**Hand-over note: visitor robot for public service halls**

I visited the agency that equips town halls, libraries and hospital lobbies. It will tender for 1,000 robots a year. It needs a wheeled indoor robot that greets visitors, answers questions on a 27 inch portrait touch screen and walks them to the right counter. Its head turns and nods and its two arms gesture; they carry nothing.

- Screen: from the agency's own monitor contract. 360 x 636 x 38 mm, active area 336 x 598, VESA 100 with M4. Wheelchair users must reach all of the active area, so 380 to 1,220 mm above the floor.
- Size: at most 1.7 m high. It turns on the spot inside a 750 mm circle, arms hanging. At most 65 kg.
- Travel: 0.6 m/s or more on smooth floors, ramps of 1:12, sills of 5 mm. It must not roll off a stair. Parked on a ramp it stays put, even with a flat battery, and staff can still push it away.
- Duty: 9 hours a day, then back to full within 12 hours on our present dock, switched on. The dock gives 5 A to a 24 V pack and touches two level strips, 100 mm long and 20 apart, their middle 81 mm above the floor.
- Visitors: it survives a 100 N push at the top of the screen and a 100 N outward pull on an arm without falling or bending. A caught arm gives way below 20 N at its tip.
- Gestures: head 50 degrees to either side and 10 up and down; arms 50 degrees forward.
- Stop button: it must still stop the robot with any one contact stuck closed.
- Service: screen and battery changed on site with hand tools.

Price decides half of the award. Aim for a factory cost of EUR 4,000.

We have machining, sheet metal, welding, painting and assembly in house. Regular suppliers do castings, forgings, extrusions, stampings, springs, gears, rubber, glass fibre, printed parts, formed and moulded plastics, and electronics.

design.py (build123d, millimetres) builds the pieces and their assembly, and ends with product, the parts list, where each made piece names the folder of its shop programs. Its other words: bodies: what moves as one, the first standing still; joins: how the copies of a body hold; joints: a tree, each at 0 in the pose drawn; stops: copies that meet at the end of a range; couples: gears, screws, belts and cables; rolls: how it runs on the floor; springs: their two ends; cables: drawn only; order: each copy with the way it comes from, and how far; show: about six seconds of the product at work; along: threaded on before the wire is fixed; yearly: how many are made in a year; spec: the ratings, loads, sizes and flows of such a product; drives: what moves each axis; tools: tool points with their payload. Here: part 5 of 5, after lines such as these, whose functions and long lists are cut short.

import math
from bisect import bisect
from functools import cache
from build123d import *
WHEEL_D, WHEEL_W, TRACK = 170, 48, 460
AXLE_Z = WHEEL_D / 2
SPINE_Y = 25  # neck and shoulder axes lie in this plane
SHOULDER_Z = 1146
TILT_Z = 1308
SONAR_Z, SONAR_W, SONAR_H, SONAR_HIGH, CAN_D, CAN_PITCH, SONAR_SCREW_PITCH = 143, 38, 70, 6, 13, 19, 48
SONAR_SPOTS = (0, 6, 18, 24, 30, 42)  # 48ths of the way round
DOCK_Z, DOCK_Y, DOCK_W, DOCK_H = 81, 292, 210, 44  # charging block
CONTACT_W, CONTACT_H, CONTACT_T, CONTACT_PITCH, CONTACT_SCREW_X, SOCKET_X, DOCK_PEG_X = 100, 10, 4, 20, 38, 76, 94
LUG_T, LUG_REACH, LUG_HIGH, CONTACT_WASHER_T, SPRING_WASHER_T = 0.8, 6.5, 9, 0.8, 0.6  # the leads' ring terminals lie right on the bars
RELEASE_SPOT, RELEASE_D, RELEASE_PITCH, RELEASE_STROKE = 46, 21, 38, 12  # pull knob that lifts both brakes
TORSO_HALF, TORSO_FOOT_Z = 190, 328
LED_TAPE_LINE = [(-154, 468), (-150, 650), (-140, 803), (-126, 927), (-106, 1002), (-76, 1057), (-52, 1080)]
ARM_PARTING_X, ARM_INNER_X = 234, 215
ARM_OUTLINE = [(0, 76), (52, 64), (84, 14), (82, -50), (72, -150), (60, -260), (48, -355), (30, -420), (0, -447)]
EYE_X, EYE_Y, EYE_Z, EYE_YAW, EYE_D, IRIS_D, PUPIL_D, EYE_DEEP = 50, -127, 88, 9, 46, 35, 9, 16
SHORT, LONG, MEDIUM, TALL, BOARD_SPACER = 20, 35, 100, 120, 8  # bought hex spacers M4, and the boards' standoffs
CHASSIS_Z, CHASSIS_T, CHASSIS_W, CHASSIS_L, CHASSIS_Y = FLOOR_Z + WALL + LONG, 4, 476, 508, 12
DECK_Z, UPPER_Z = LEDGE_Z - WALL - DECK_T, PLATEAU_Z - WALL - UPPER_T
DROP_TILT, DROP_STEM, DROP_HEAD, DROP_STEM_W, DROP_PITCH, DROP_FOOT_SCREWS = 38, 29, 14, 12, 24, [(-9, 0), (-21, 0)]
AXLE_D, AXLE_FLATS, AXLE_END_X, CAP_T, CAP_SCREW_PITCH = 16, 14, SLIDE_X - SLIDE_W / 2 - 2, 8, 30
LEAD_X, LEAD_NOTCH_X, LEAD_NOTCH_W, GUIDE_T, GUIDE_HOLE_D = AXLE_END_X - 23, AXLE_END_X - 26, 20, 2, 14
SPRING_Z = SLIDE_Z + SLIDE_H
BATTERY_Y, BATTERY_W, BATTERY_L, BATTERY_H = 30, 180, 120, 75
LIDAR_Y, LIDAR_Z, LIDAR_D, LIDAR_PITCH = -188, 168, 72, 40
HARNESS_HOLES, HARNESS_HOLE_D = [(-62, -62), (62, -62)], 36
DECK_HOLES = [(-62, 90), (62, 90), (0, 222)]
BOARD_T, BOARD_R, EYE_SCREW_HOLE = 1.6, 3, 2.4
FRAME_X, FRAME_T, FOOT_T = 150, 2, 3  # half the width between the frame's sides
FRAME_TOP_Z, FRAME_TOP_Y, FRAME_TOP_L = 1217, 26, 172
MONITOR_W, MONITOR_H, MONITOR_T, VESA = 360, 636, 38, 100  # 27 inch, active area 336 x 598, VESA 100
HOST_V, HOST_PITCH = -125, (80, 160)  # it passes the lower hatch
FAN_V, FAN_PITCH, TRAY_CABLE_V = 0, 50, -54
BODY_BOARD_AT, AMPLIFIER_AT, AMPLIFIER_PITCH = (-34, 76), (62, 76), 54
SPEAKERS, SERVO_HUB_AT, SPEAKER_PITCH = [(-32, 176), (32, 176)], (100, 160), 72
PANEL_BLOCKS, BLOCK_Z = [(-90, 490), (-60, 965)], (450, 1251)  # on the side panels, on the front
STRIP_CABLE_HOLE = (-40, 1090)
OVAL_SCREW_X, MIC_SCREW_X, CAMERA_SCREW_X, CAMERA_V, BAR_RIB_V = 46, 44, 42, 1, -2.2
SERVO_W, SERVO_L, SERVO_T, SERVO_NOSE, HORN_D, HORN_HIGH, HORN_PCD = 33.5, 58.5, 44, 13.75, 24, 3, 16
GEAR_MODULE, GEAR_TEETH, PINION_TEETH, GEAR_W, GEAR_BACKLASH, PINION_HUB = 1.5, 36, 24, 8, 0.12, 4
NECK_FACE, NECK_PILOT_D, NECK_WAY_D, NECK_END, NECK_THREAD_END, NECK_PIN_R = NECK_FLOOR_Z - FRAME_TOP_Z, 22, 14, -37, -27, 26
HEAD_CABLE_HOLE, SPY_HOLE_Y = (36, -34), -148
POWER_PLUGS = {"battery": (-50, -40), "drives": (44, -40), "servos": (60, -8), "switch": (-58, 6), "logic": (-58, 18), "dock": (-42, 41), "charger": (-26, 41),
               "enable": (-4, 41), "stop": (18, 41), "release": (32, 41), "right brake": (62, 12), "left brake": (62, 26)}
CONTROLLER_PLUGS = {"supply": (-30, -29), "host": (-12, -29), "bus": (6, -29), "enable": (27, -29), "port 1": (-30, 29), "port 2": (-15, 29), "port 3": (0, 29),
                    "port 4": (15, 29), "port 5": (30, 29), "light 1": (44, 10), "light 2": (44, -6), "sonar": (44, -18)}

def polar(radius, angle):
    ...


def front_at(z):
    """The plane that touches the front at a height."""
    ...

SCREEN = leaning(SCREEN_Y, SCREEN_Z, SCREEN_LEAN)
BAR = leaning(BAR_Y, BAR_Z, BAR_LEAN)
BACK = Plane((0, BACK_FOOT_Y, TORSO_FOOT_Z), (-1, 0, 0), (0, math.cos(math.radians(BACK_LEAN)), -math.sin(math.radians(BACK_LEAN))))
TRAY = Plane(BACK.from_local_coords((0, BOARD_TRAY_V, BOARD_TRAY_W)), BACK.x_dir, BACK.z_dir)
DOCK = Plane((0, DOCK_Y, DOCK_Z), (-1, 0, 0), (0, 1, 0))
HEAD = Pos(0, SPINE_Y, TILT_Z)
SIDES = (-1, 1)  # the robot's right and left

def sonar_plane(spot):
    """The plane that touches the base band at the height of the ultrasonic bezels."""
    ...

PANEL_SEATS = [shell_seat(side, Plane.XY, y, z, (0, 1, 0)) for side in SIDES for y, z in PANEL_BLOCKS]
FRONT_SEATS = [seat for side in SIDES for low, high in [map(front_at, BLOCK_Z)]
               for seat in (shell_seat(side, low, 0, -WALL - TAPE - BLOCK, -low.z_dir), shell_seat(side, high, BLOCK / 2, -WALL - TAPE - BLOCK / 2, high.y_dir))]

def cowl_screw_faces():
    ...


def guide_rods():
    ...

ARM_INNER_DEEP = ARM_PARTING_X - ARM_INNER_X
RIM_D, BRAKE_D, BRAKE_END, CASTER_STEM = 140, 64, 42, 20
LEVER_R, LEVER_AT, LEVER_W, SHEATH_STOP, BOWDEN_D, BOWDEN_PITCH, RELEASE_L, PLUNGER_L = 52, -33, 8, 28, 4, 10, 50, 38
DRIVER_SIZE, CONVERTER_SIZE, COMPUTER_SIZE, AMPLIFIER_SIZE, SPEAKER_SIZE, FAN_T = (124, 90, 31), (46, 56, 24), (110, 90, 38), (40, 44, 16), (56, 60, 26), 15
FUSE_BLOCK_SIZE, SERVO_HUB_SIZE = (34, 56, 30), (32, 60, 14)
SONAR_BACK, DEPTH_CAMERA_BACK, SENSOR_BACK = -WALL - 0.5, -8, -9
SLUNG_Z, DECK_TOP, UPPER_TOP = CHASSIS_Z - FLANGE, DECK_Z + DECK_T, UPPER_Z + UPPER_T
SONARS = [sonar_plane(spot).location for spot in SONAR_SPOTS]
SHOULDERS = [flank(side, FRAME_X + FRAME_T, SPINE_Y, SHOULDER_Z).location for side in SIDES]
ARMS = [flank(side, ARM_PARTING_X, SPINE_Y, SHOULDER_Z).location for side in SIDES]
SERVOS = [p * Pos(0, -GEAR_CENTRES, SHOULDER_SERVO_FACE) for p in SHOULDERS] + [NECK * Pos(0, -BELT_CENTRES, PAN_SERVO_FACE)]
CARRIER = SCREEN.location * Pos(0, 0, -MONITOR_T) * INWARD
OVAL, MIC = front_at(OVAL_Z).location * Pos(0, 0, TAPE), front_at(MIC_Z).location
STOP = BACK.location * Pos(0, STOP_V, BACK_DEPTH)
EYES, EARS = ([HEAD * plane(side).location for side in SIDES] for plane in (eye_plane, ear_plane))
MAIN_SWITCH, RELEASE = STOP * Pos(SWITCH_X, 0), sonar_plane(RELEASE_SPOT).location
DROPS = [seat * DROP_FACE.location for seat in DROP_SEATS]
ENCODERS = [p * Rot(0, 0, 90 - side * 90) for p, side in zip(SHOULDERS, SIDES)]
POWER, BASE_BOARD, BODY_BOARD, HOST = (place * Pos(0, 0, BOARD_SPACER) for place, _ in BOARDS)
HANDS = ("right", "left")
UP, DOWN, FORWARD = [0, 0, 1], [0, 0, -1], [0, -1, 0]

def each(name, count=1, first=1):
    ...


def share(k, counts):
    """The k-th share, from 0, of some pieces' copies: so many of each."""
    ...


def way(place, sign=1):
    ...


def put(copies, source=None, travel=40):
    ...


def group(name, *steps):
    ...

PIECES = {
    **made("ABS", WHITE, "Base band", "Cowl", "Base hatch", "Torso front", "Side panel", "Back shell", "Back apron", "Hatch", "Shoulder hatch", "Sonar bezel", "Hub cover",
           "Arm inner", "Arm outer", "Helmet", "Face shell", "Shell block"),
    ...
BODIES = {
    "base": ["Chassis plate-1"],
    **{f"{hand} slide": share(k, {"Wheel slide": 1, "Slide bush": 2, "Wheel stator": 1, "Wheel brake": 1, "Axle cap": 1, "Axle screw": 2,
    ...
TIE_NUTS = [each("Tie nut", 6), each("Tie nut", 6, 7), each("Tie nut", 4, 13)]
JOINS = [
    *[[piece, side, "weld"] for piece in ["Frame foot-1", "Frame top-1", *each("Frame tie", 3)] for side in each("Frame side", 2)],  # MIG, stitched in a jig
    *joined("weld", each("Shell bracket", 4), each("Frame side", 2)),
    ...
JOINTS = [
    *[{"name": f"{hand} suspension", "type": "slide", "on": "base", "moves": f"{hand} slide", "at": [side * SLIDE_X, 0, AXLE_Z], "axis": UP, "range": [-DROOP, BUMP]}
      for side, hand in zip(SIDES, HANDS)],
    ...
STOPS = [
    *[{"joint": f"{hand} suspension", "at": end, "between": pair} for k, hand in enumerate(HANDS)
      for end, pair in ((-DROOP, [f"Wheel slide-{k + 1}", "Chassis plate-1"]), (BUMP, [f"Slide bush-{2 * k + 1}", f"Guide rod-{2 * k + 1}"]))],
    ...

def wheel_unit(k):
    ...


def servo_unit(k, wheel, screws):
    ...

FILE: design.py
def shoulder_unit(k):
    out, inward, one = way(SHOULDERS[k]), way(SHOULDERS[k], -1), lambda name: f"{name}-{k + 1}"
    first, second = (lambda name, j=j: f"{name}-{2 * k + j}" for j in (1, 2))
    stack = [one("Clutch ring"), first("Clutch plate"), first("Friction washer"), one("Shoulder gear"), second("Friction washer"), second("Clutch plate"), one("Disc spring"),
             one("Clutch nut"), one("Encoder ring")]
    return [group(f"{HANDS[k]} shaft", put(one("Shoulder shaft")), put(one("Shoulder stop pin"), inward, 90)),
            group(f"{HANDS[k]} shoulder unit", put(one("Shoulder housing")), put([first("Shoulder outer ring"), first("Shoulder inner ring")], inward), put(one("Shoulder spacer"), out, 60),
                  put([second("Shoulder outer ring"), second("Shoulder inner ring")], out), put(f"@{HANDS[k]} shaft", out, 100), *[put(copy, inward) for copy in stack]),
            servo_unit(k, one("Pinion"), share(k, {"Pinion screw": 4})),
            group(f"{HANDS[k]} band", put(f"{HANDS[k].title()} band-1"), put(one("Light strip"), inward)),
            group(f"{HANDS[k]} side cover", put(one("Side panel")), put(one("Light tape"), out), put(f"@{HANDS[k]} band", out), put(share(k, {"Shell block": 2}), inward)),
            group(f"{HANDS[k]} outer half", put(one("Arm outer")), put(one("Arm light tape"), inward, 60)),
            group(f"{HANDS[k]} arm", put(one("Arm inner")), put(one("Arm spine"), out, 60), put(f"@{HANDS[k]} outer half", out, 60), put(share(k, {"Arm screw": 4}), inward, 70))]


def on_both_sides(*steps):
    """Steps (copies' name, their count a side, +1 from outside or -1 from inside, travel), on the right and then on the left."""
    return [put(name.format(hand=hand, k=k + 1) if name[0] == "@" else share(k, {name: count}), way(SHOULDERS[k], sign), travel)
            for k, hand in enumerate(HANDS) for name, count, sign, travel in steps]


def along(name, places, travel=40):
    """Each copy comes along its own place's Z."""
    return [put(f"{name}-{k}", way(place), travel) for k, place in enumerate(places, 1)]


REAR, AHEAD = way(BACK.location), way(SCREEN.location)
ORDER = [
    put("Chassis plate-1"),
    *[put(share(k, {"Caster stem": 1, "Caster fork": 1, "Caster wheel": 1}), DOWN, 60) for k in range(4)],
    put(each("Caster washer", 4), UP), put(each("Caster nut", 4), UP),
    put(each("Skirt spacer", 6), DOWN),
    put(each("Deck post", 8), UP), put(each("Post foot screw", 8), DOWN),
    wheel_unit(0), wheel_unit(1), put("@right wheel unit", UP, 200), put("@left wheel unit", UP, 200),
    put(each("Rod foot screw", 4), DOWN), put(each("Wheel spring", 4), UP, 90),
    group("strap", put("Battery strap-1"), put("Battery pad-1", DOWN, 80)), put("@strap", UP, 130), put(each("Strap screw", 4), UP, 130),
    group("lidar", put("Lidar riser-1"), put("Lidar-1", UP), put(each("Lidar screw", 4), DOWN, 110)),
    put("@lidar", UP, 130), put(each("Chassis screw", 4), UP, 150),
    group("lidar deck", put("Lidar deck-1"), put(each("Ledge nut", 16) + each("Deck nut", 8) + each("Board standoff", 8), DOWN, 20)),
    put("@lidar deck", UP), put(each("Deck screw", 4) + each("Rod top screw", 4), UP), put(each("Deck grommet", 5), UP),
    put(["Navigation computer-1", "Fuse block-1"], UP), put(each("Computer screw", 6), UP, 60),
    put(["Power board-1", "Controller board-1"], UP), put(each("Board screw", 8), UP), put(each("Upper post", 4) + each("Lower hatch spacer", 2), UP),
    group("charging block", put("Charging block-1"), put(each("Contact bar", 2), [0, 1, 0]), put(each("Contact washer", 4), FORWARD), put(each("Contact screw", 4), FORWARD),
          *[put(each(name, 2), FORWARD) for name in ("Ring terminal", "Terminal washer", "Terminal screw")],
          put(["Dock receiver-1", "Charging socket-1"], [0, 1, 0]), put(each("Socket nut", 2), FORWARD)),
    group("base band", put("Base band-1"), put("@charging block", [0, 1, 0]), put(each("Release bush", 2), way(RELEASE, -1)),
          *[step for k, p in enumerate(SONARS) for step in (put(f"Sonar bezel-{k + 1}", way(p)), put(f"Ultrasonic sensor-{k + 1}", way(p, -1)), put(share(k, {"Sonar screw": 2}), way(p, -1)))]),
    put("@base band", UP, 300), put(["Release housing-1", "Release knob-1"], way(RELEASE), 70), put(each("Release screw", 2), way(RELEASE)),
    *[group(f"cowl bracket {k}", put(f"Cowl bracket-{k}"), put(f"Cowl nut-{k}", way(face.location, -1))) for k, face in enumerate(cowl_screw_faces(), 1)],
    put("@cowl bracket 1", UP), put("@cowl bracket 2", UP), put(each("Ledge screw", 8), UP),
    *[group(f"drop sensor {k}", put(f"Drop bracket-{k}"), put(f"Drop sensor-{k}", way(p)), put(share(k - 1, {"Drop sensor screw": 2}), way(p))) for k, p in enumerate(DROPS, 1)],
    *[put(f"@drop sensor {k}", UP) for k in range(1, 5)], put(each("Drop bracket screw", 8), UP, 60),
    put(["Motor driver-1", *each("Converter", 2)], DOWN, 110), put(each("Driver screw", 8), DOWN, 80),
    put("Battery-1", DOWN, 150), put("Battery tray-1", DOWN, 100), put(each("Battery screw", 4), DOWN), put("Skirt-1", DOWN, 120), put(each("Skirt screw", 6), DOWN),
    group("upper deck", put("Upper deck-1"), put(each("Upper deck nut", 5), DOWN), put(each("Weld nut", 4), DOWN)),
    put("@upper deck", UP), put(each("Upper deck screw", 4) + each("Upper hatch spacer", 2), UP),
    put("Cowl-1", UP, 160), put(each("Cowl screw", 3), UP),
    *[put(f"Cowl screw-{k}", way(face.location)) for k, face in enumerate(cowl_screw_faces(), 4)],

    *[group(f"{hand} frame side", put(f"Frame side-{k + 1}"), put(share(k, {"Housing nut": 4, "Hub nut": 3}), way(SHOULDERS[k], -1), 20),
            put(share(k, {"Servo nut": 2, "Encoder nut": 2}), way(SHOULDERS[k]), 20),
            put(share(k, {"Shell bracket": 2}) + share(k + 2, {"Shell bracket": 2}), way(SHOULDERS[k]), 20))
      for k, hand in enumerate(HANDS)],
    group("frame top", put("Frame top-1"), put(each("Housing nut", 4, 9) + each("Pad nut", 2), DOWN), put(each("Servo nut", 2, 5), UP, 20)),
    *[group(f"tie {k}", put(f"Frame tie-{k}"), put(nuts, way(BACK.location, -1), 80)) for k, nuts in enumerate(TIE_NUTS, 1)],
    group("frame", put("@right frame side"), *[put(piece, [1, 0, 0]) for piece in ("Frame foot-1", "@frame top", "@tie 1", "@tie 2", "@tie 3", "@left frame side")]),
    *shoulder_unit(0), *shoulder_unit(1), servo_unit(2, "Drive pulley-1", each("Pulley screw", 4)),
    group("spindle", put("Neck spindle-1"), put("Neck stop pin-1", DOWN, 90)),
    group("neck unit", put("Neck housing-1"), put(["Neck outer ring-1", "Neck inner ring-1"], DOWN), put("Neck spacer-1", UP, 50), put(["Neck outer ring-2", "Neck inner ring-2"], UP),
          put("@spindle", UP, 90), put("Neck pulley-1", DOWN), put("Neck nut-1", DOWN), put("Pulley set screw-1", [0, 1, 0])),
    group("board tray", put("Board tray-1"), put(each("Tray nut", 2), [1, 0, 0]), put(each("Tray nut", 2, 3), [-1, 0, 0]),
          put(each("Equipment nut", 12) + each("Board standoff", 8, 9), way(BACK.location, -1)), put(["Controller board-2", "Host computer-1", "Fan-1", "Amplifier-1", "Servo hub-1", *each("Speaker", 2)], REAR),
          put(each("Board screw", 8, 9) + each("Fan screw", 4) + each("Audio screw", 8), REAR)),
    group("carrier", put("Screen carrier-1"), put(each("Carrier nut", 2), [1, 0, 0]), put(each("Carrier nut", 2, 3), [-1, 0, 0])),
    group("torso", put("@frame"),
          *on_both_sides(("@{hand} shoulder unit", 1, 1, 50), ("Housing screw", 4, 1, 80), ("Pinion stud", 1, -1, 40), ("Stud screw", 1, 1, 80),
                         ("Shoulder servo spacer", 2, -1, 40), ("@servo unit {k}", 1, -1, 40), ("Servo plate screw", 2, -1, 60),
                         ("Encoder spacer", 2, -1, 40), ("Encoder head", 1, -1, 40), ("Encoder screw", 2, -1, 40)),
          put("@neck unit", UP, 50), put(each("Housing screw", 4, 9), UP, 60), put("Pulley stud-1", DOWN), put("Stud washer-1", UP), put("Stud screw-3", UP),
          put(each("Pan servo spacer", 2), DOWN), put("@servo unit 3", DOWN),
          {"put": ["Neck belt-1"], "in_place": "wound"},  # slipped over the pulleys and tensioned in the stud's slot
          put(each("Servo plate screw", 2, 5), DOWN, 60),
          put("@board tray", way(BACK.location, -1), 200), put("@carrier", AHEAD, 80),
          *on_both_sides(("Side grommet", 1, 1, 20), ("Tray screw", 2, 1, 40), ("Carrier screw", 2, 1, 40), ("Hub spacer", 3, 1, 40), ("@{hand} side cover", 1, 1, 70)),
          *along("Panel screw", PANEL_SEATS, 200)),
    put("@torso", UP, 160), put(each("Frame bolt", 4), UP), put(each("Frame grommet", 2), UP),

    *on_both_sides(("Hub cover", 1, 1, 40), ("Hub cover screw", 3, 1, 40)),
    put(each("Rear pad spacer", 2), UP, 60), put("Pad tail-1", UP, 80), put(each("Pad screw", 2), UP),
    group("fork", put("Tilt fork-1"), put(each("Fork nut", 4), DOWN, 70)),
    *[group(f"{hand} tilt hub", put(f"Tilt hub-{k}"), put(f"Tilt stop pin-{k}", way(p))) for k, (hand, p) in enumerate(zip(HANDS, SHOULDERS), 1)],
    group("tilt servo", put(["Servo case-4", "Servo output-4"]), put("@fork", UP, 70), *on_both_sides(("@{hand} tilt hub", 1, 1, 30), ("Fork screw", 4, 1, 30))),
    group("yoke", put("Tilt yoke-1"), put(each("Yoke nut", 4) + ["Yoke bush-1"], UP, 80), put("@tilt servo", UP, 70),
          put(each("Tilt servo screw", 2), FORWARD, 15), put(each("Tilt servo screw", 2, 3), [0, 1, 0], 15)),
    group("tilt unit", put("Tilt bracket-1"), *on_both_sides(("Pivot bush", 1, 1, 20)), put("@yoke", UP, 90), *on_both_sides(("Pivot screw", 1, 1, 30)),
          put(each("Yoke screw", 4), DOWN)),  # these last, so that the servo finds its place between the pivots
    put("Neck sleeve-1", UP), put("@tilt unit", UP, 70), put(each("Bracket screw", 4), UP, 110),
    *[group(f"{hand} eye", put(f"Eye lens-{k + 1}"), put(f"Eye mask-{k + 1}", FORWARD), put(f"Eye board-{k + 1}", [0, 1, 0]), put(share(k, {"Eye screw": 2}), [0, 1, 0])) for k, hand in enumerate(HANDS)],
    *[group(f"{hand} ear", put(f"Ear light-{k}"), put(f"Ear cap-{k}", way(p)), put(f"Ear lamp-{k}", way(p, -1))) for k, (hand, p) in enumerate(zip(HANDS, EARS), 1)],
    group("head", put("Face shell-1"), put(each("Head insert", 4), UP, 130), put("Visor-1", [0, 0.6, 0.8], 140), put("Nape shell-1", UP, 130), put("Nape light tape-1", [0, 1, 0], 150),
          put("@right eye", [0, 1, 0]), put("@left eye", [0, 1, 0]), put("@right ear", way(EARS[0])), put("@left ear", way(EARS[1])),
          put(each("Chin spacer", 4), UP, 130), put("Head plate-1", UP, 100), put(each("Helmet spacer", 4), UP, 100)),
    put("@head", UP, 90), put(each("Head plate screw", 4), UP, 140),
    group("helmet", put("Helmet-1"), put("Crown light tape-1", DOWN, 120)),
    put("@helmet", UP, 110), put(each("Helmet screw", 4), UP, 50), put("Crown light-1", UP, 60), put("Crown cover-1", UP, 60),
    *on_both_sides(("@{hand} arm", 1, 1, 40), ("Arm flange screw", 4, 1, 80), ("Arm light", 1, 1, 40), ("Arm cover", 1, 1, 40)),

    # Screen, front and back go on last, and come off again with head and arms in place.
    group("screen", put("Touch screen-1"), put("Screen gasket-1", AHEAD)), put("@screen", AHEAD, 80), put(each("Screen screw", 4), way(CARRIER), 260),
    group("sensor bar", put("Sensor bar-1"), put("Face camera-1", way(BAR.location, -1)), put(each("Camera screw", 2, 5), way(BAR.location, -1))),
    group("front", put("Torso front-1"), *[put([f"Shell block-{k}", f"Shell block-{k + 2}"], way(front_at(z).location, -1)) for k, z in enumerate(BLOCK_Z, 5)],
          put("Screen bezel-1", way(CARRIER), 60), put("Oval insert-1", way(OVAL)), put("Slot insert-1", way(MIC, -1)), put("@sensor bar", way(BAR.location)),
          put("Shoulder pad-1", UP, 80), put("Collar-1", UP, 60),
          *[step for k, (copy, p) in enumerate((("Depth camera-1", OVAL), ("Microphone board-1", MIC)))
            for step in (put(copy, way(p, -1)), put(share(k, {"Camera screw": 2}), way(p, -1)))]),
    put("@front", FORWARD, 400), *along("Block screw", FRONT_SEATS, 300),
    {"put": ["Back apron-1"], "path": [[round(130 * c, 1) for c in BACK.y_dir], [round(120 * c, 1) for c in BACK.z_dir]]}, put(each("Apron screw", 2), REAR),
    group("back", put("Back shell-1"), put(["Stop switch-1", "Stop button-1"], REAR), put(["Stop switch nut-1", *each("Panel bush", 4)], way(STOP, -1)), put("Main switch-1", REAR)),
    put("@back", REAR, 120), put(each("Back screw", 6), REAR),
    put(each("Hatch", 2) + ["Shoulder hatch-1"], REAR), put(each("Hatch screw", 12), REAR),
    {"put": ["Base hatch-1"], "path": [[0, 0, 60], [0, 200, 0]]}, put(each("Base hatch screw", 4), UP),
]

# ---------------------------------------------------------------- cables
# Each lead ends in a keyed plug and is tied to frame or deck beside it; plugs and ties are not drawn
EYE_PLUGS = {"in": (-13, -5), "next": (-13, 5), "ear": (13, -5), "crown": (13, 5)}
PLUG_PITCH, EYE_PLUS = 2, [-Plane(eye).y_dir for eye in EYES]  # JST PH
EAR_PLUG_PITCH = 2.5  # JST XH


def cable(d, colour, *corners, bend=3.5):
    """A cable round corners, bent at so many diameters; it is fast to the base, or to the body that was last named among the corners."""
    body, points, bodies = "base", [], []
    for corner in corners:
        if isinstance(corner, str):
            body = corner
        else:
            points.append(Vector(corner))
            bodies.append(body)
    ways = [(b - a).normalized() for a, b in zip(points, points[1:])]
    run = [(bodies[0], points[0], ways[0])]
    for body, point, before, after in zip(bodies[1:], points[1:], ways, ways[1:]):
        reach = max(bend * d * math.tan(math.radians(before.get_angle(after)) / 2), d)
        run += [(body, point - before * reach, before), (body, point + after * reach, after)]
    run.append((bodies[-1], points[-1], ways[-1]))
    return {"d": d, "finish": f"{colour} rubber", "through": [[body, [round(c, 1) for c in p], [round(c, 3) for c in w]] for body, p, w in run]}


def twin(d, first, last, *corners, pitch=PLUG_PITCH):
    """A red and a black lead side by side; first and last point to the plus terminal at either end, and the pair twists between them."""
    run = cable(2 * d, "", *corners)["through"]
    ways, sides = [Vector(way).normalized() for _, _, way in run], [first]
    for before, after in zip(ways, ways[1:]):
        sides.append(sides[-1] - (before + after) * sides[-1].dot(after) / (1 + before.dot(after)))
    twist = math.atan2(sides[-1].cross(last).dot(ways[-1]), sides[-1].dot(last)) / (len(run) - 1)
    sides = [(side * math.cos(k * twist) + way.cross(side) * math.sin(k * twist)) * (0.6 * d if 0 < k < len(run) - 1 else pitch / 2) for k, (side, way) in enumerate(zip(sides, ways))]
    return [{"d": d, "finish": f"{colour} rubber", "through": [[body, [round(c, 1) for c in Vector(p) + side * s], way] for (body, p, way), side in zip(run, sides)]}
            for s, colour in zip(SIDES, ("black", "red"))]


def on(place, u, v, w=0):
    return (place * Pos(u, v, w)).position


def tray(u, v, w):
    return on(TRAY.location, u, v, w)


def plug(board, spot, rise):
    """From a plug on a board, straight up."""
    return [on(board, *spot, BOARD_T), on(board, *spot, BOARD_T + rise)]

def power(name, rise):
    return plug(POWER, POWER_PLUGS[name], rise)


def base_board(name, rise):
    return plug(BASE_BOARD, CONTROLLER_PLUGS[name], rise)


def body_board(name, rise, aside=0):
    return plug(BODY_BOARD * Pos(aside, 0), CONTROLLER_PLUGS[name], rise)


def climb(hole, angle, start, end, radius=9):
    """Through a grommet, at one place round its bore."""
    x, y = (a + b for a, b in zip(hole, polar(radius, angle)))
    return [(x, y, start), (x, y, end)]


def sonar_link(k):
    """Along the inside of the band, from one ultrasonic sensor to the next; it passes a wheel on the inside, under the deck."""
    run = [on(sonar_plane(spot).location, 0, 0, -12) for spot in range(SONAR_SPOTS[k] + 1, SONAR_SPOTS[k + 1])]
    if run[0].Y * run[-1].Y < 0:
        run[2:-2] = [(math.copysign(TRACK / 2 - BRAKE_END + 4, end.X), math.copysign(WHEEL_D / 2, end.Y), DECK_Z - 6) for end in (run[0], run[-1])]
    return cable(3, "grey", on(SONARS[k], 8, 0, -7.5), *run, on(SONARS[k + 1], -8, 0, -7.5))


def axle_lead(k, y):
    """From the end of a wheel's axle up through the guide on its slide."""
    return [f"{HANDS[k]} slide", *((SIDES[k] * x, y, z) for x, z in ((AXLE_END_X, AXLE_Z), (LEAD_X, AXLE_Z), (LEAD_X, SPRING_Z + 31))), "base"]


def bowden(k, *corners):
    """From the release knob round corners to a brake's lever."""
    line = lambda y: (SIDES[k] * (TRACK / 2 + LEVER_AT), y, AXLE_Z + LEVER_R)
    start = lambda w: on(RELEASE, -SIDES[k] * BOWDEN_PITCH / 2, 0, -w)
    return cable(BOWDEN_D, "black", "release knob", start(PLUNGER_L), "base", start(RELEASE_L + 36), *corners, line(150), f"{HANDS[k]} slide", line(SHEATH_STOP),
                 f"{HANDS[k]} brake lever", line(LEVER_W / 2), bend=8)


def drop_lead(k, *corners):
    """From a drop sensor's side, back beside its bracket, and on round further corners."""
    side = -SIDES[k % 2] if k < 2 else SIDES[k % 2]
    return cable(2.5, "grey", on(DROPS[k], side * 8, DROP_HEAD, 9), on(DROPS[k], side * 22, DROP_HEAD, 9), *corners)


def eye_plug(k, name, reach):
    return [on(EYES[k], *EYE_PLUGS[name], -EYE_DEEP - BOARD_T - w) for w in (0, reach)]


def hub_lead(u, *corners):
    """From the servo hub's upper end to a servo."""
    return cable(4, "orange", tray(SERVO_HUB_AT[0] + u, SERVO_HUB_AT[1] + SERVO_HUB_SIZE[1] / 2, 9), *corners)


POWER_WAY, SIGNAL_WAY = HARNESS_HOLES
RIGHT_WAY, LEFT_WAY, REAR_WAY = DECK_HOLES
CONVERTER_TOP, DRIVER_TOP, BATTERY_TOP = SLUNG_Z + CONVERTER_SIZE[2], SLUNG_Z + DRIVER_SIZE[2], CHASSIS_Z + BATTERY_H
COMPUTER_TOP, FUSE_BLOCK_TOP, ON_DECK = DECK_TOP + COMPUTER_SIZE[2], DECK_TOP + FUSE_BLOCK_SIZE[2], DECK_TOP + 1.5
HOST_LOW, HOST_SIDE = HOST_V - HOST_PITCH[1] / 2 - 5, HOST_PITCH[0] / 2 + 5
SERVO_TAIL = SERVO_NOSE - SERVO_L
ARM_TAPE_END, CROWN_TAPE_END, NAPE_TAPE_END = (47, 34.9), (146, 175.9), (-138, 97, 108.7)  # solder pads, (y, z) and (x, y, z)

# Supply rails
#   24 V, 20 A fuse: battery > power board. The dock charges it with 5 A, the socket with 3 A, each through diodes.
#     600 Wh last 9 hours at 62 W; on the dock, switched on, they are back in 10.5 hours.
#   24 V drives, behind both stop relays: motor driver > two hub motors (5.5 A each, 15 A for a second; phases and encoder in one cable).
#   24 V brakes, 0.6 A, behind the stop button's second contact: power board > two spring-applied brakes, a cable each.
#     They set at a stop, at rest, and with the robot off or flat, and hold it on 10 degrees. From 0.7 m/s they stop it in 0.12 m on the level, with a nod of 3 degrees,
#     in 0.18 down 1:12 and in 0.4 down 8 degrees. Slopes over 1:12 are marked in its map and taken at 0.3 m/s, where it stops in 0.06.
#     The knob on the band lifts both by Bowden cables, without power; while it is out, its switch opens the stop circuit.
#   12 V servos, 10 A, second converter, behind the relays and a 7.5 A fuse: servo hub > a lead and a 3 A fuse for each servo.
#     A servo gives 2.2 N m per ampere. It is limited to 1.5 A at the shoulders (5 N m, under the clutch's 6), 1 A at the pan (154 N on the belt) and 2.5 A at the tilt.
#   12 V logic, 10 A, first converter, behind a 5 A fuse and the main switch: fuse block > base controller (2 A), navigation computer (2 A), host (7.5 A).
#     The host's fused outputs feed screen, fan, amplifier and body controller. Each controller has 1.5 A at its inlet and 0.5 A on each light output.
#   5 V, from the controllers (1 A, current limited) and the USB ports: ultrasonic and drop sensors, dock receiver, shoulder encoders, arm tapes; lidar, cameras, microphones.
# Signals
#   Each of the stop button's two contacts feeds the coil of its own relay; the relays lie in series, and the base controller switches both coils and the brakes.
#   It reads back both contacts, the link between the relays and the drives' rail. It closes the first relay, then a small third one on a precharge resistor, then the second.
#   The third relay's coil hangs on the second one's stop contact, so a stop cuts the drives whichever relay has welded.
#   After a stop, or with a relay welded, it keeps both open; releasing the button starts nothing until the stop is cleared on the screen.
#   Base controller: RS485 to motor driver and battery gauge, and to the six addressed ultrasonic sensors; ports 1 to 4 drop sensors; port 5 dock receiver;
#     dock and charger voltage from the power board; serial line to the navigation computer.
#   Navigation computer: lidar by USB, host by Ethernet. Host: screen, depth camera, face camera, microphones, amplifier, fan, body controller.
#   Body controller: RS485 through the hub to the four servos with their encoders; ports 2 and 4 the shoulder encoders, which know the arms' angles after a clutch has slipped;
#     light 1 the side tapes; light 2 eyes, ears, crown and nape; ports 1 and 5 the arm tapes.
CABLES = [
    # battery and charging
    cable(6, "red", *power("battery", 44), *climb(RIGHT_WAY, 340, 238.6, 170, 7), (-55, -18, 170), (-55, -18, BATTERY_TOP)),
    *[cable(2.5, colour, *plug(POWER, (POWER_PLUGS["dock"][0] + 2.5 * s, POWER_PLUGS["dock"][1]), 22), *climb(REAR_WAY, 110 - 15 * s, 216.6, DOCK_Z + s * CONTACT_PITCH / 2 + 14),
            on(DOCK.location, LUG_REACH, s * CONTACT_PITCH / 2, -36), on(DOCK.location, LUG_REACH, s * CONTACT_PITCH / 2, -LUG_HIGH)) for s, colour in zip(SIDES, ("black", "red"))],
    cable(3.5, "black", *power("charger", 32), *climb(REAR_WAY, 45, 226.6, 96), (-SOCKET_X, 254, DOCK_Z), on(DOCK.location, SOCKET_X, 0, -13)),
    # drives and brakes
    cable(6, "red", *power("drives", 40), *climb(LEFT_WAY, 240, 234.6, 164, 8), (22, -60, 164), (22, -60, DRIVER_TOP)),
    *[cable(6, "black", *axle_lead(k, -1.8), (side * LEAD_X, -112, 146), (side * 48, -112, 146), (side * 48, -112, DRIVER_TOP)) for k, side in enumerate(SIDES)],
    *[cable(3, "black", *axle_lead(k, 3.2), (SIDES[k] * 104, 66, 156), *corners, *power(f"{HANDS[k]} brake", rise)[::-1])
      for k, (rise, corners) in enumerate(((22, [(-100, 118, 168), (20, 118, 168), *climb(LEFT_WAY, 130, 168, 216.6)]), (30, climb(LEFT_WAY, 80, 156, 224.6))))],
    bowden(0, (-140, 198, 116)), bowden(1),
    cable(3, "yellow", *power("release", 22), (62, 216, 216.6), *climb(REAR_WAY, 295, 216.6, 170), on(RELEASE, 0, 27, -40), on(RELEASE, 0, RELEASE_D / 2, -40)),
    cable(3, "blue", *base_board("bus", 26), *climb(RIGHT_WAY, 160, 220.6, 158), (-72, -34, 158), (-10, -40, 140), (-10, -84, 140), (-10, -84, DRIVER_TOP)),
    cable(3, "blue", (-24, -60, DRIVER_TOP), (-24, -60, 164), (-24, -18, 164), (-24, -18, BATTERY_TOP)),
    cable(4, "blue", *base_board("enable", 52), (-45, 196, 246.6), *power("enable", 52)[::-1]),
    # stop button and main switch
    cable(5, "yellow", *power("stop", 76), *climb(SIGNAL_WAY, 200, 270.6, 372, 7), (112, -44, 410), tray(-112, -250, 14), tray(-112, 250, 14),
          on(STOP, 0, -34, -84), on(STOP, 0, 0, -62), on(STOP, 0, 0, -30)),
    cable(5, "red", *power("switch", 68), *climb(POWER_WAY, 20, 262.6, 350, 8), (-70, -24, 385), (-130, -34, 430), tray(130, -250, 14), tray(130, 230, 14),
          on(MAIN_SWITCH, 0, -34, -70), on(MAIN_SWITCH, 0, 0, -48), on(MAIN_SWITCH, 0, 0, -11)),
    # 12 V
    cable(4, "red", *power("logic", 42), *climb(REAR_WAY, 200, 236.6, 140), (-70, 172, 140), (-70, 172, CONVERTER_TOP)),
    cable(4, "red", *power("servos", 52), *climb(LEFT_WAY, 350, 246.6, 164), (74, 140, 164), (74, 140, CONVERTER_TOP)),
    cable(5, "red", (-60, 140, CONVERTER_TOP), (-60, 140, 150), (20, 104, 150), *climb(LEFT_WAY, 175, 150, 262, 8), (122, 140, 262), (122, 140, FUSE_BLOCK_TOP)),
    cable(3.5, "red", (122, 180, FUSE_BLOCK_TOP), (122, 180, 282), *base_board("supply", 87.4)[::-1]),
    cable(3.5, "red", (136, 140, FUSE_BLOCK_TOP), (136, 140, 240), (140, 70, 240), (44, 40, 240), (44, 40, COMPUTER_TOP)),
    cable(5, "red", (136, 160, FUSE_BLOCK_TOP), (136, 160, 292), *climb(POWER_WAY, 140, 292, 410, 8), tray(24, -260, 13), tray(24, HOST_LOW, 13)),
    cable(5, "orange", (86, 140, CONVERTER_TOP), (86, 140, 172), (100, -10, 172), (20, -82, 172), *climb(POWER_WAY, 260, 160, 380, 8), tray(108, -250, 9),
          tray(108, SERVO_HUB_AT[1] - SERVO_HUB_SIZE[1] / 2, 9)),
    # sensors of the base
    drop_lead(0, (-132, -190, ON_DECK), (-132, 70, ON_DECK), (-132, 124, 216), *base_board("port 1", 21.4)[::-1]),
    drop_lead(1, (132, -190, ON_DECK), (132, -96, ON_DECK), (-126, -96, ON_DECK), (-126, 50, ON_DECK), (-96, 110, 222), *base_board("port 2", 27.4)[::-1]),
    drop_lead(2, (-140, 206, 230), *base_board("port 3", 35.4)[::-1]),
    drop_lead(3, (140, 206, 232), (60, 208, 254), *base_board("port 4", 59.4)[::-1]),
    cable(2.5, "grey", *base_board("port 5", 28), *climb(REAR_WAY, 250, 222.6, 110), (SOCKET_X, 254, DOCK_Z), on(DOCK.location, -SOCKET_X, 0, -13)),
    cable(3, "grey", *base_board("sonar", 34), (-40, 196, 228.6), *climb(REAR_WAY, 340, 228.6, SONAR_Z), (14, 244, SONAR_Z), on(SONARS[0], 0, 0, SONAR_BACK - 6)),
    *[sonar_link(k) for k in range(5)],
    cable(4, "black", (0, LIDAR_Y, LIDAR_Z), (0, LIDAR_Y, 128), *climb(SIGNAL_WAY, 180, 128, 242, 6), (30, -10, 242), (30, -10, COMPUTER_TOP)),
    cable(3, "blue", *base_board("host", 50), (-30, 40, 244.6), (-30, 40, COMPUTER_TOP)),
    cable(5, "blue", (44, 10, COMPUTER_TOP), (44, 10, 252), *climb(SIGNAL_WAY, 310, 252, 390, 7), tray(-24, -260, 13), tray(-24, HOST_LOW, 13)),
    # host
    cable(7, "black", tray(8, HOST_LOW, 13), tray(8, -262, 13), tray(8, -262, -42), on(SCREEN.location, -8, -200, -MONITOR_T - 36), on(SCREEN.location, -8, -200, -MONITOR_T)),
    cable(4, "black", tray(-10, HOST_LOW, 13), tray(-10, -280, 13), on(OVAL, 10, 0, -60), on(OVAL, 10, 0, DEPTH_CAMERA_BACK - 20)),
    *twin(1.2, TRAY.x_dir, TRAY.x_dir, tray(14, HOST_V + HOST_PITCH[1] / 2 + 5, 12), tray(14, FAN_V - 30, 12)),
    cable(4, "black", tray(HOST_SIDE, -90, 11), tray(70, -90, 11), tray(70, AMPLIFIER_AT[1] - AMPLIFIER_SIZE[1] / 2, 11)),
    *[lead for k, (a, b) in enumerate(((48, -16), (74, 50)))
      for lead in twin(1.2, TRAY.x_dir, TRAY.x_dir, tray(a, AMPLIFIER_AT[1] + AMPLIFIER_SIZE[1] / 2, 9), tray(a, 106 + 4 * k, 9),
                       tray(b, 126 + 4 * k, 16), tray(b, SPEAKERS[0][1] - SPEAKER_SIZE[1] / 2, 16))],
    cable(3, "red", tray(-HOST_SIDE, -95, 18), tray(-68, -95, 18), tray(-68, -20, 28), *body_board("supply", 18.4)[::-1]),
    cable(3, "blue", tray(-HOST_SIDE, -80, 18), tray(-59, -80, 18), tray(-50, -40, 28), tray(-36, 20, 28), *body_board("host", 18.4)[::-1]),
    *[cable(4, "black", tray(-HOST_SIDE, v, 22), tray(-126 - 8 * k, v, 22), tray(-126 - 8 * k, 240, 13), (92 + 8 * k, -50, 1100), *ends)
      for k, (v, ends) in enumerate(((-130, [(36, -84, 1176), on(MIC, 30, 0, -14), on(MIC, 15, 0, -12.5)]),
                                     (-150, [(56, -60, 1176), on(BAR.location, 0, CAMERA_V - 8, -40), on(BAR.location, 0, CAMERA_V, SENSOR_BACK - 4)])))],
    # servos and shoulder encoders
    cable(3, "blue", *body_board("bus", 23), tray(92, 40, 32.6), tray(92, 100, 9), tray(92, SERVO_HUB_AT[1] - SERVO_HUB_SIZE[1] / 2, 9)),
    hub_lead(12, tray(112, 232, 9), on(SERVOS[0], 0, SERVO_TAIL - 24, -22), on(SERVOS[0], 0, SERVO_TAIL, -22)),
    hub_lead(-12, tray(88, 226, 9), tray(-90, 240, 5), on(SERVOS[1], 0, SERVO_TAIL - 24, -22), on(SERVOS[1], 0, SERVO_TAIL, -22)),
    hub_lead(4, tray(104, 236, 9), (-60, -20, 1040), on(SERVOS[2], -46, -24, -32), on(SERVOS[2], -SERVO_W / 2, -24, -32)),
    hub_lead(-4, tray(96, 238, 9), (-3, SPINE_Y, 1070), (-3, SPINE_Y, FRAME_TOP_Z + NECK_END - 6), "neck", (-3, SPINE_Y, TILT_Z - SERVO_NOSE)),
    *[cable(2.5, "grey", *body_board(port, 32), tray(-side * 24, 140, 41.6), tray(-side * 24, 236, 31), on(head, 32, 0, -76), on(head, 32, 0, -FRAME_T - LONG - 7))
      for side, head, port in zip(SIDES, ENCODERS, ("port 4", "port 2"))],
    # lights
    *[lead for k, side in enumerate(SIDES)
      for lead in twin(1, -TRAY.y_dir, Vector(0, 1, 0), *body_board("light 1", 19 + 3 * k, 0.6 * side), tray(-side * 92, 96, 29 + 3 * k), tray(-side * 92, 240, 28),
                       (side * 110, *STRIP_CABLE_HOLE), (side * (TORSO_HALF + 8), *STRIP_CABLE_HOLE), (side * (TORSO_HALF + 1.5), *LED_TAPE_LINE[-1]))],
    *[lead for side, hand, arm, port in zip(SIDES, HANDS, ARMS, ("port 5", "port 1"))
      for lead in twin(1.2, -TRAY.x_dir, Plane(arm).x_dir, *body_board(port, 23), tray(-side * 40, 236, 34), (side * 66, SPINE_Y + 18, SHOULDER_Z - 30),
                       (side * 84, SPINE_Y, SHOULDER_Z), f"{hand} arm", on(arm, 0, 0, 2), on(arm, 0, ARM_TAPE_END[0], 2), on(arm, 0, *ARM_TAPE_END), pitch=2 * PLUG_PITCH)],
    *twin(1.4, -TRAY.y_dir, EYE_PLUS[1], *body_board("light 2", 17), tray(56, 76, 26.6), tray(66, 124, 36), tray(66, 214, 36), tray(0, 270, 12), (3, SPINE_Y + 10, 1110),
          (3, SPINE_Y, FRAME_TOP_Z + NECK_END - 20), "neck", (3, SPINE_Y, 1285), (HEAD_CABLE_HOLE[0] - 3, SPINE_Y, 1285), (HEAD_CABLE_HOLE[0], SPINE_Y + HEAD_CABLE_HOLE[1], 1288),
          "head", on(HEAD, *HEAD_CABLE_HOLE, 82), *eye_plug(1, "in", 30)[::-1]),
    *twin(1.2, EYE_PLUS[1], EYE_PLUS[0], "head", *eye_plug(1, "next", 18), *eye_plug(0, "in", 18)[::-1]),
    *[lead for k, ear in enumerate(EARS) for lead in twin(1, EYE_PLUS[k], Plane(ear).x_dir, "head", *eye_plug(k, "ear", 22), on(ear, 0, -20, -34), on(ear, 0, -20, -18), pitch=EAR_PLUG_PITCH)],
    *twin(1, EYE_PLUS[1], Plane(HEAD).x_dir, "head", *eye_plug(1, "crown", 14), on(HEAD, 30, -60, 120), on(HEAD, 0, CROWN_TAPE_END[0], 130), on(HEAD, 0, *CROWN_TAPE_END)),
    *twin(1, EYE_PLUS[0], Plane(HEAD).y_dir, "head", *eye_plug(0, "crown", 14), on(HEAD, -90, -60, 124), on(HEAD, -104, NAPE_TAPE_END[1], 124), on(HEAD, *NAPE_TAPE_END[:2], 124),
          on(HEAD, *NAPE_TAPE_END)),
]

product = {
    "name": "Reception and guide robot",
    "yearly": 1000,
    "pieces": PIECES,
    "bodies": BODIES,
    "joins": JOINS,
    "joints": JOINTS,
    "stops": STOPS,
    "couples": [*[{"follows": f"{hand} pinion", "drive": f"{hand} shoulder", "ratio": -GEAR_TEETH / PINION_TEETH, "between": [f"Pinion-{k}", f"Shoulder gear-{k}"]}
                  for k, hand in enumerate(HANDS, 1)],
                {"follows": "pan pulley", "drive": "head pan", "between": ["Drive pulley-1", "Neck pulley-1"], "belt": "Neck belt-1"},
                *[{"follows": f"{hand} brake lever", "drive": "brake release", "ratio": math.degrees(1 / LEVER_R), "between": [f"Brake lever-{k}", "Release knob-1"], "cable": True}
                  for k, hand in enumerate(HANDS, 1)]],
    "springs": [{"copy": f"Wheel spring-{k + 1}", "from": [f"{HANDS[k // 2]} slide", [x, y, SPRING_Z]], "to": ["base", [x, y, DECK_Z]]} for k, (x, y) in enumerate(guide_rods())],
    "rolls": {"along": FORWARD, "wheels": [[f"{hand} wheel", f"Tyre-{k}"] for k, hand in enumerate(HANDS, 1)] + [[f"caster {k} wheel", f"Caster wheel-{k}"] for k in range(1, 5)]},
    "drives": [*[{"joint": f"{hand} wheel", "by": [f"Wheel stator-{k}", f"Wheel rotor-{k}"], "rated": 4.5, "peak": 12, "speed": 474, "brake": True}
                 for k, hand in enumerate(HANDS, 1)],
               *[{"joint": f"{hand} shoulder", "by": [f"Servo case-{k}", f"Servo output-{k}"], "rated": 3, "peak": 5, "speed": 60} for k, hand in enumerate(HANDS, 1)],
               {"joint": "head pan", "by": ["Servo case-3", "Servo output-3"], "rated": 4, "peak": 4.4, "speed": 60},
               {"joint": "head tilt", "by": ["Servo case-4", "Servo output-4"], "rated": 2.1, "peak": 5.5, "speed": 40}],
    "tools": [{"on": f"Arm outer-{k}", "at": [side * ARM_PARTING_X, SPINE_Y, SHOULDER_Z + ARM_OUTLINE[-1][1] + 10], "payload_kg": 0} for k, side in enumerate(SIDES, 1)],
    "cables": CABLES,
    "order": ORDER,
    "show": [{"light": True, "seconds": 0.4},
             {"move": {"roll": 400}, "seconds": 1.4},
             {"move": {"head pan": -40, "head tilt": -12, "right shoulder": 50, "left shoulder": -10}, "seconds": 1.3},
             {"move": {"head pan": 40, "head tilt": 12, "right shoulder": -10, "left shoulder": 50}, "seconds": 1.7},
             {"move": {"head pan": 0, "head tilt": 0, "right shoulder": 0, "left shoulder": 0}, "seconds": 1.2}],
    "spec": {"size": [540, 560, 1520], "grams": 50000, "volts": 24, "run_hours": 9, "mates": [["Screen carrier-1", "VESA 100"]],
             "loads": [{"on": "Touch screen-1", "newtons": 100, "way": way(CARRIER), "at": list(on(SCREEN.location, 0, 280))},
                       {"on": "Arm inner-2", "newtons": 100, "way": [1, 0, 0], "at": list(on(ARMS[1], 0, -400, -ARM_INNER_DEEP))}]},  # a visitor's push and pull
}
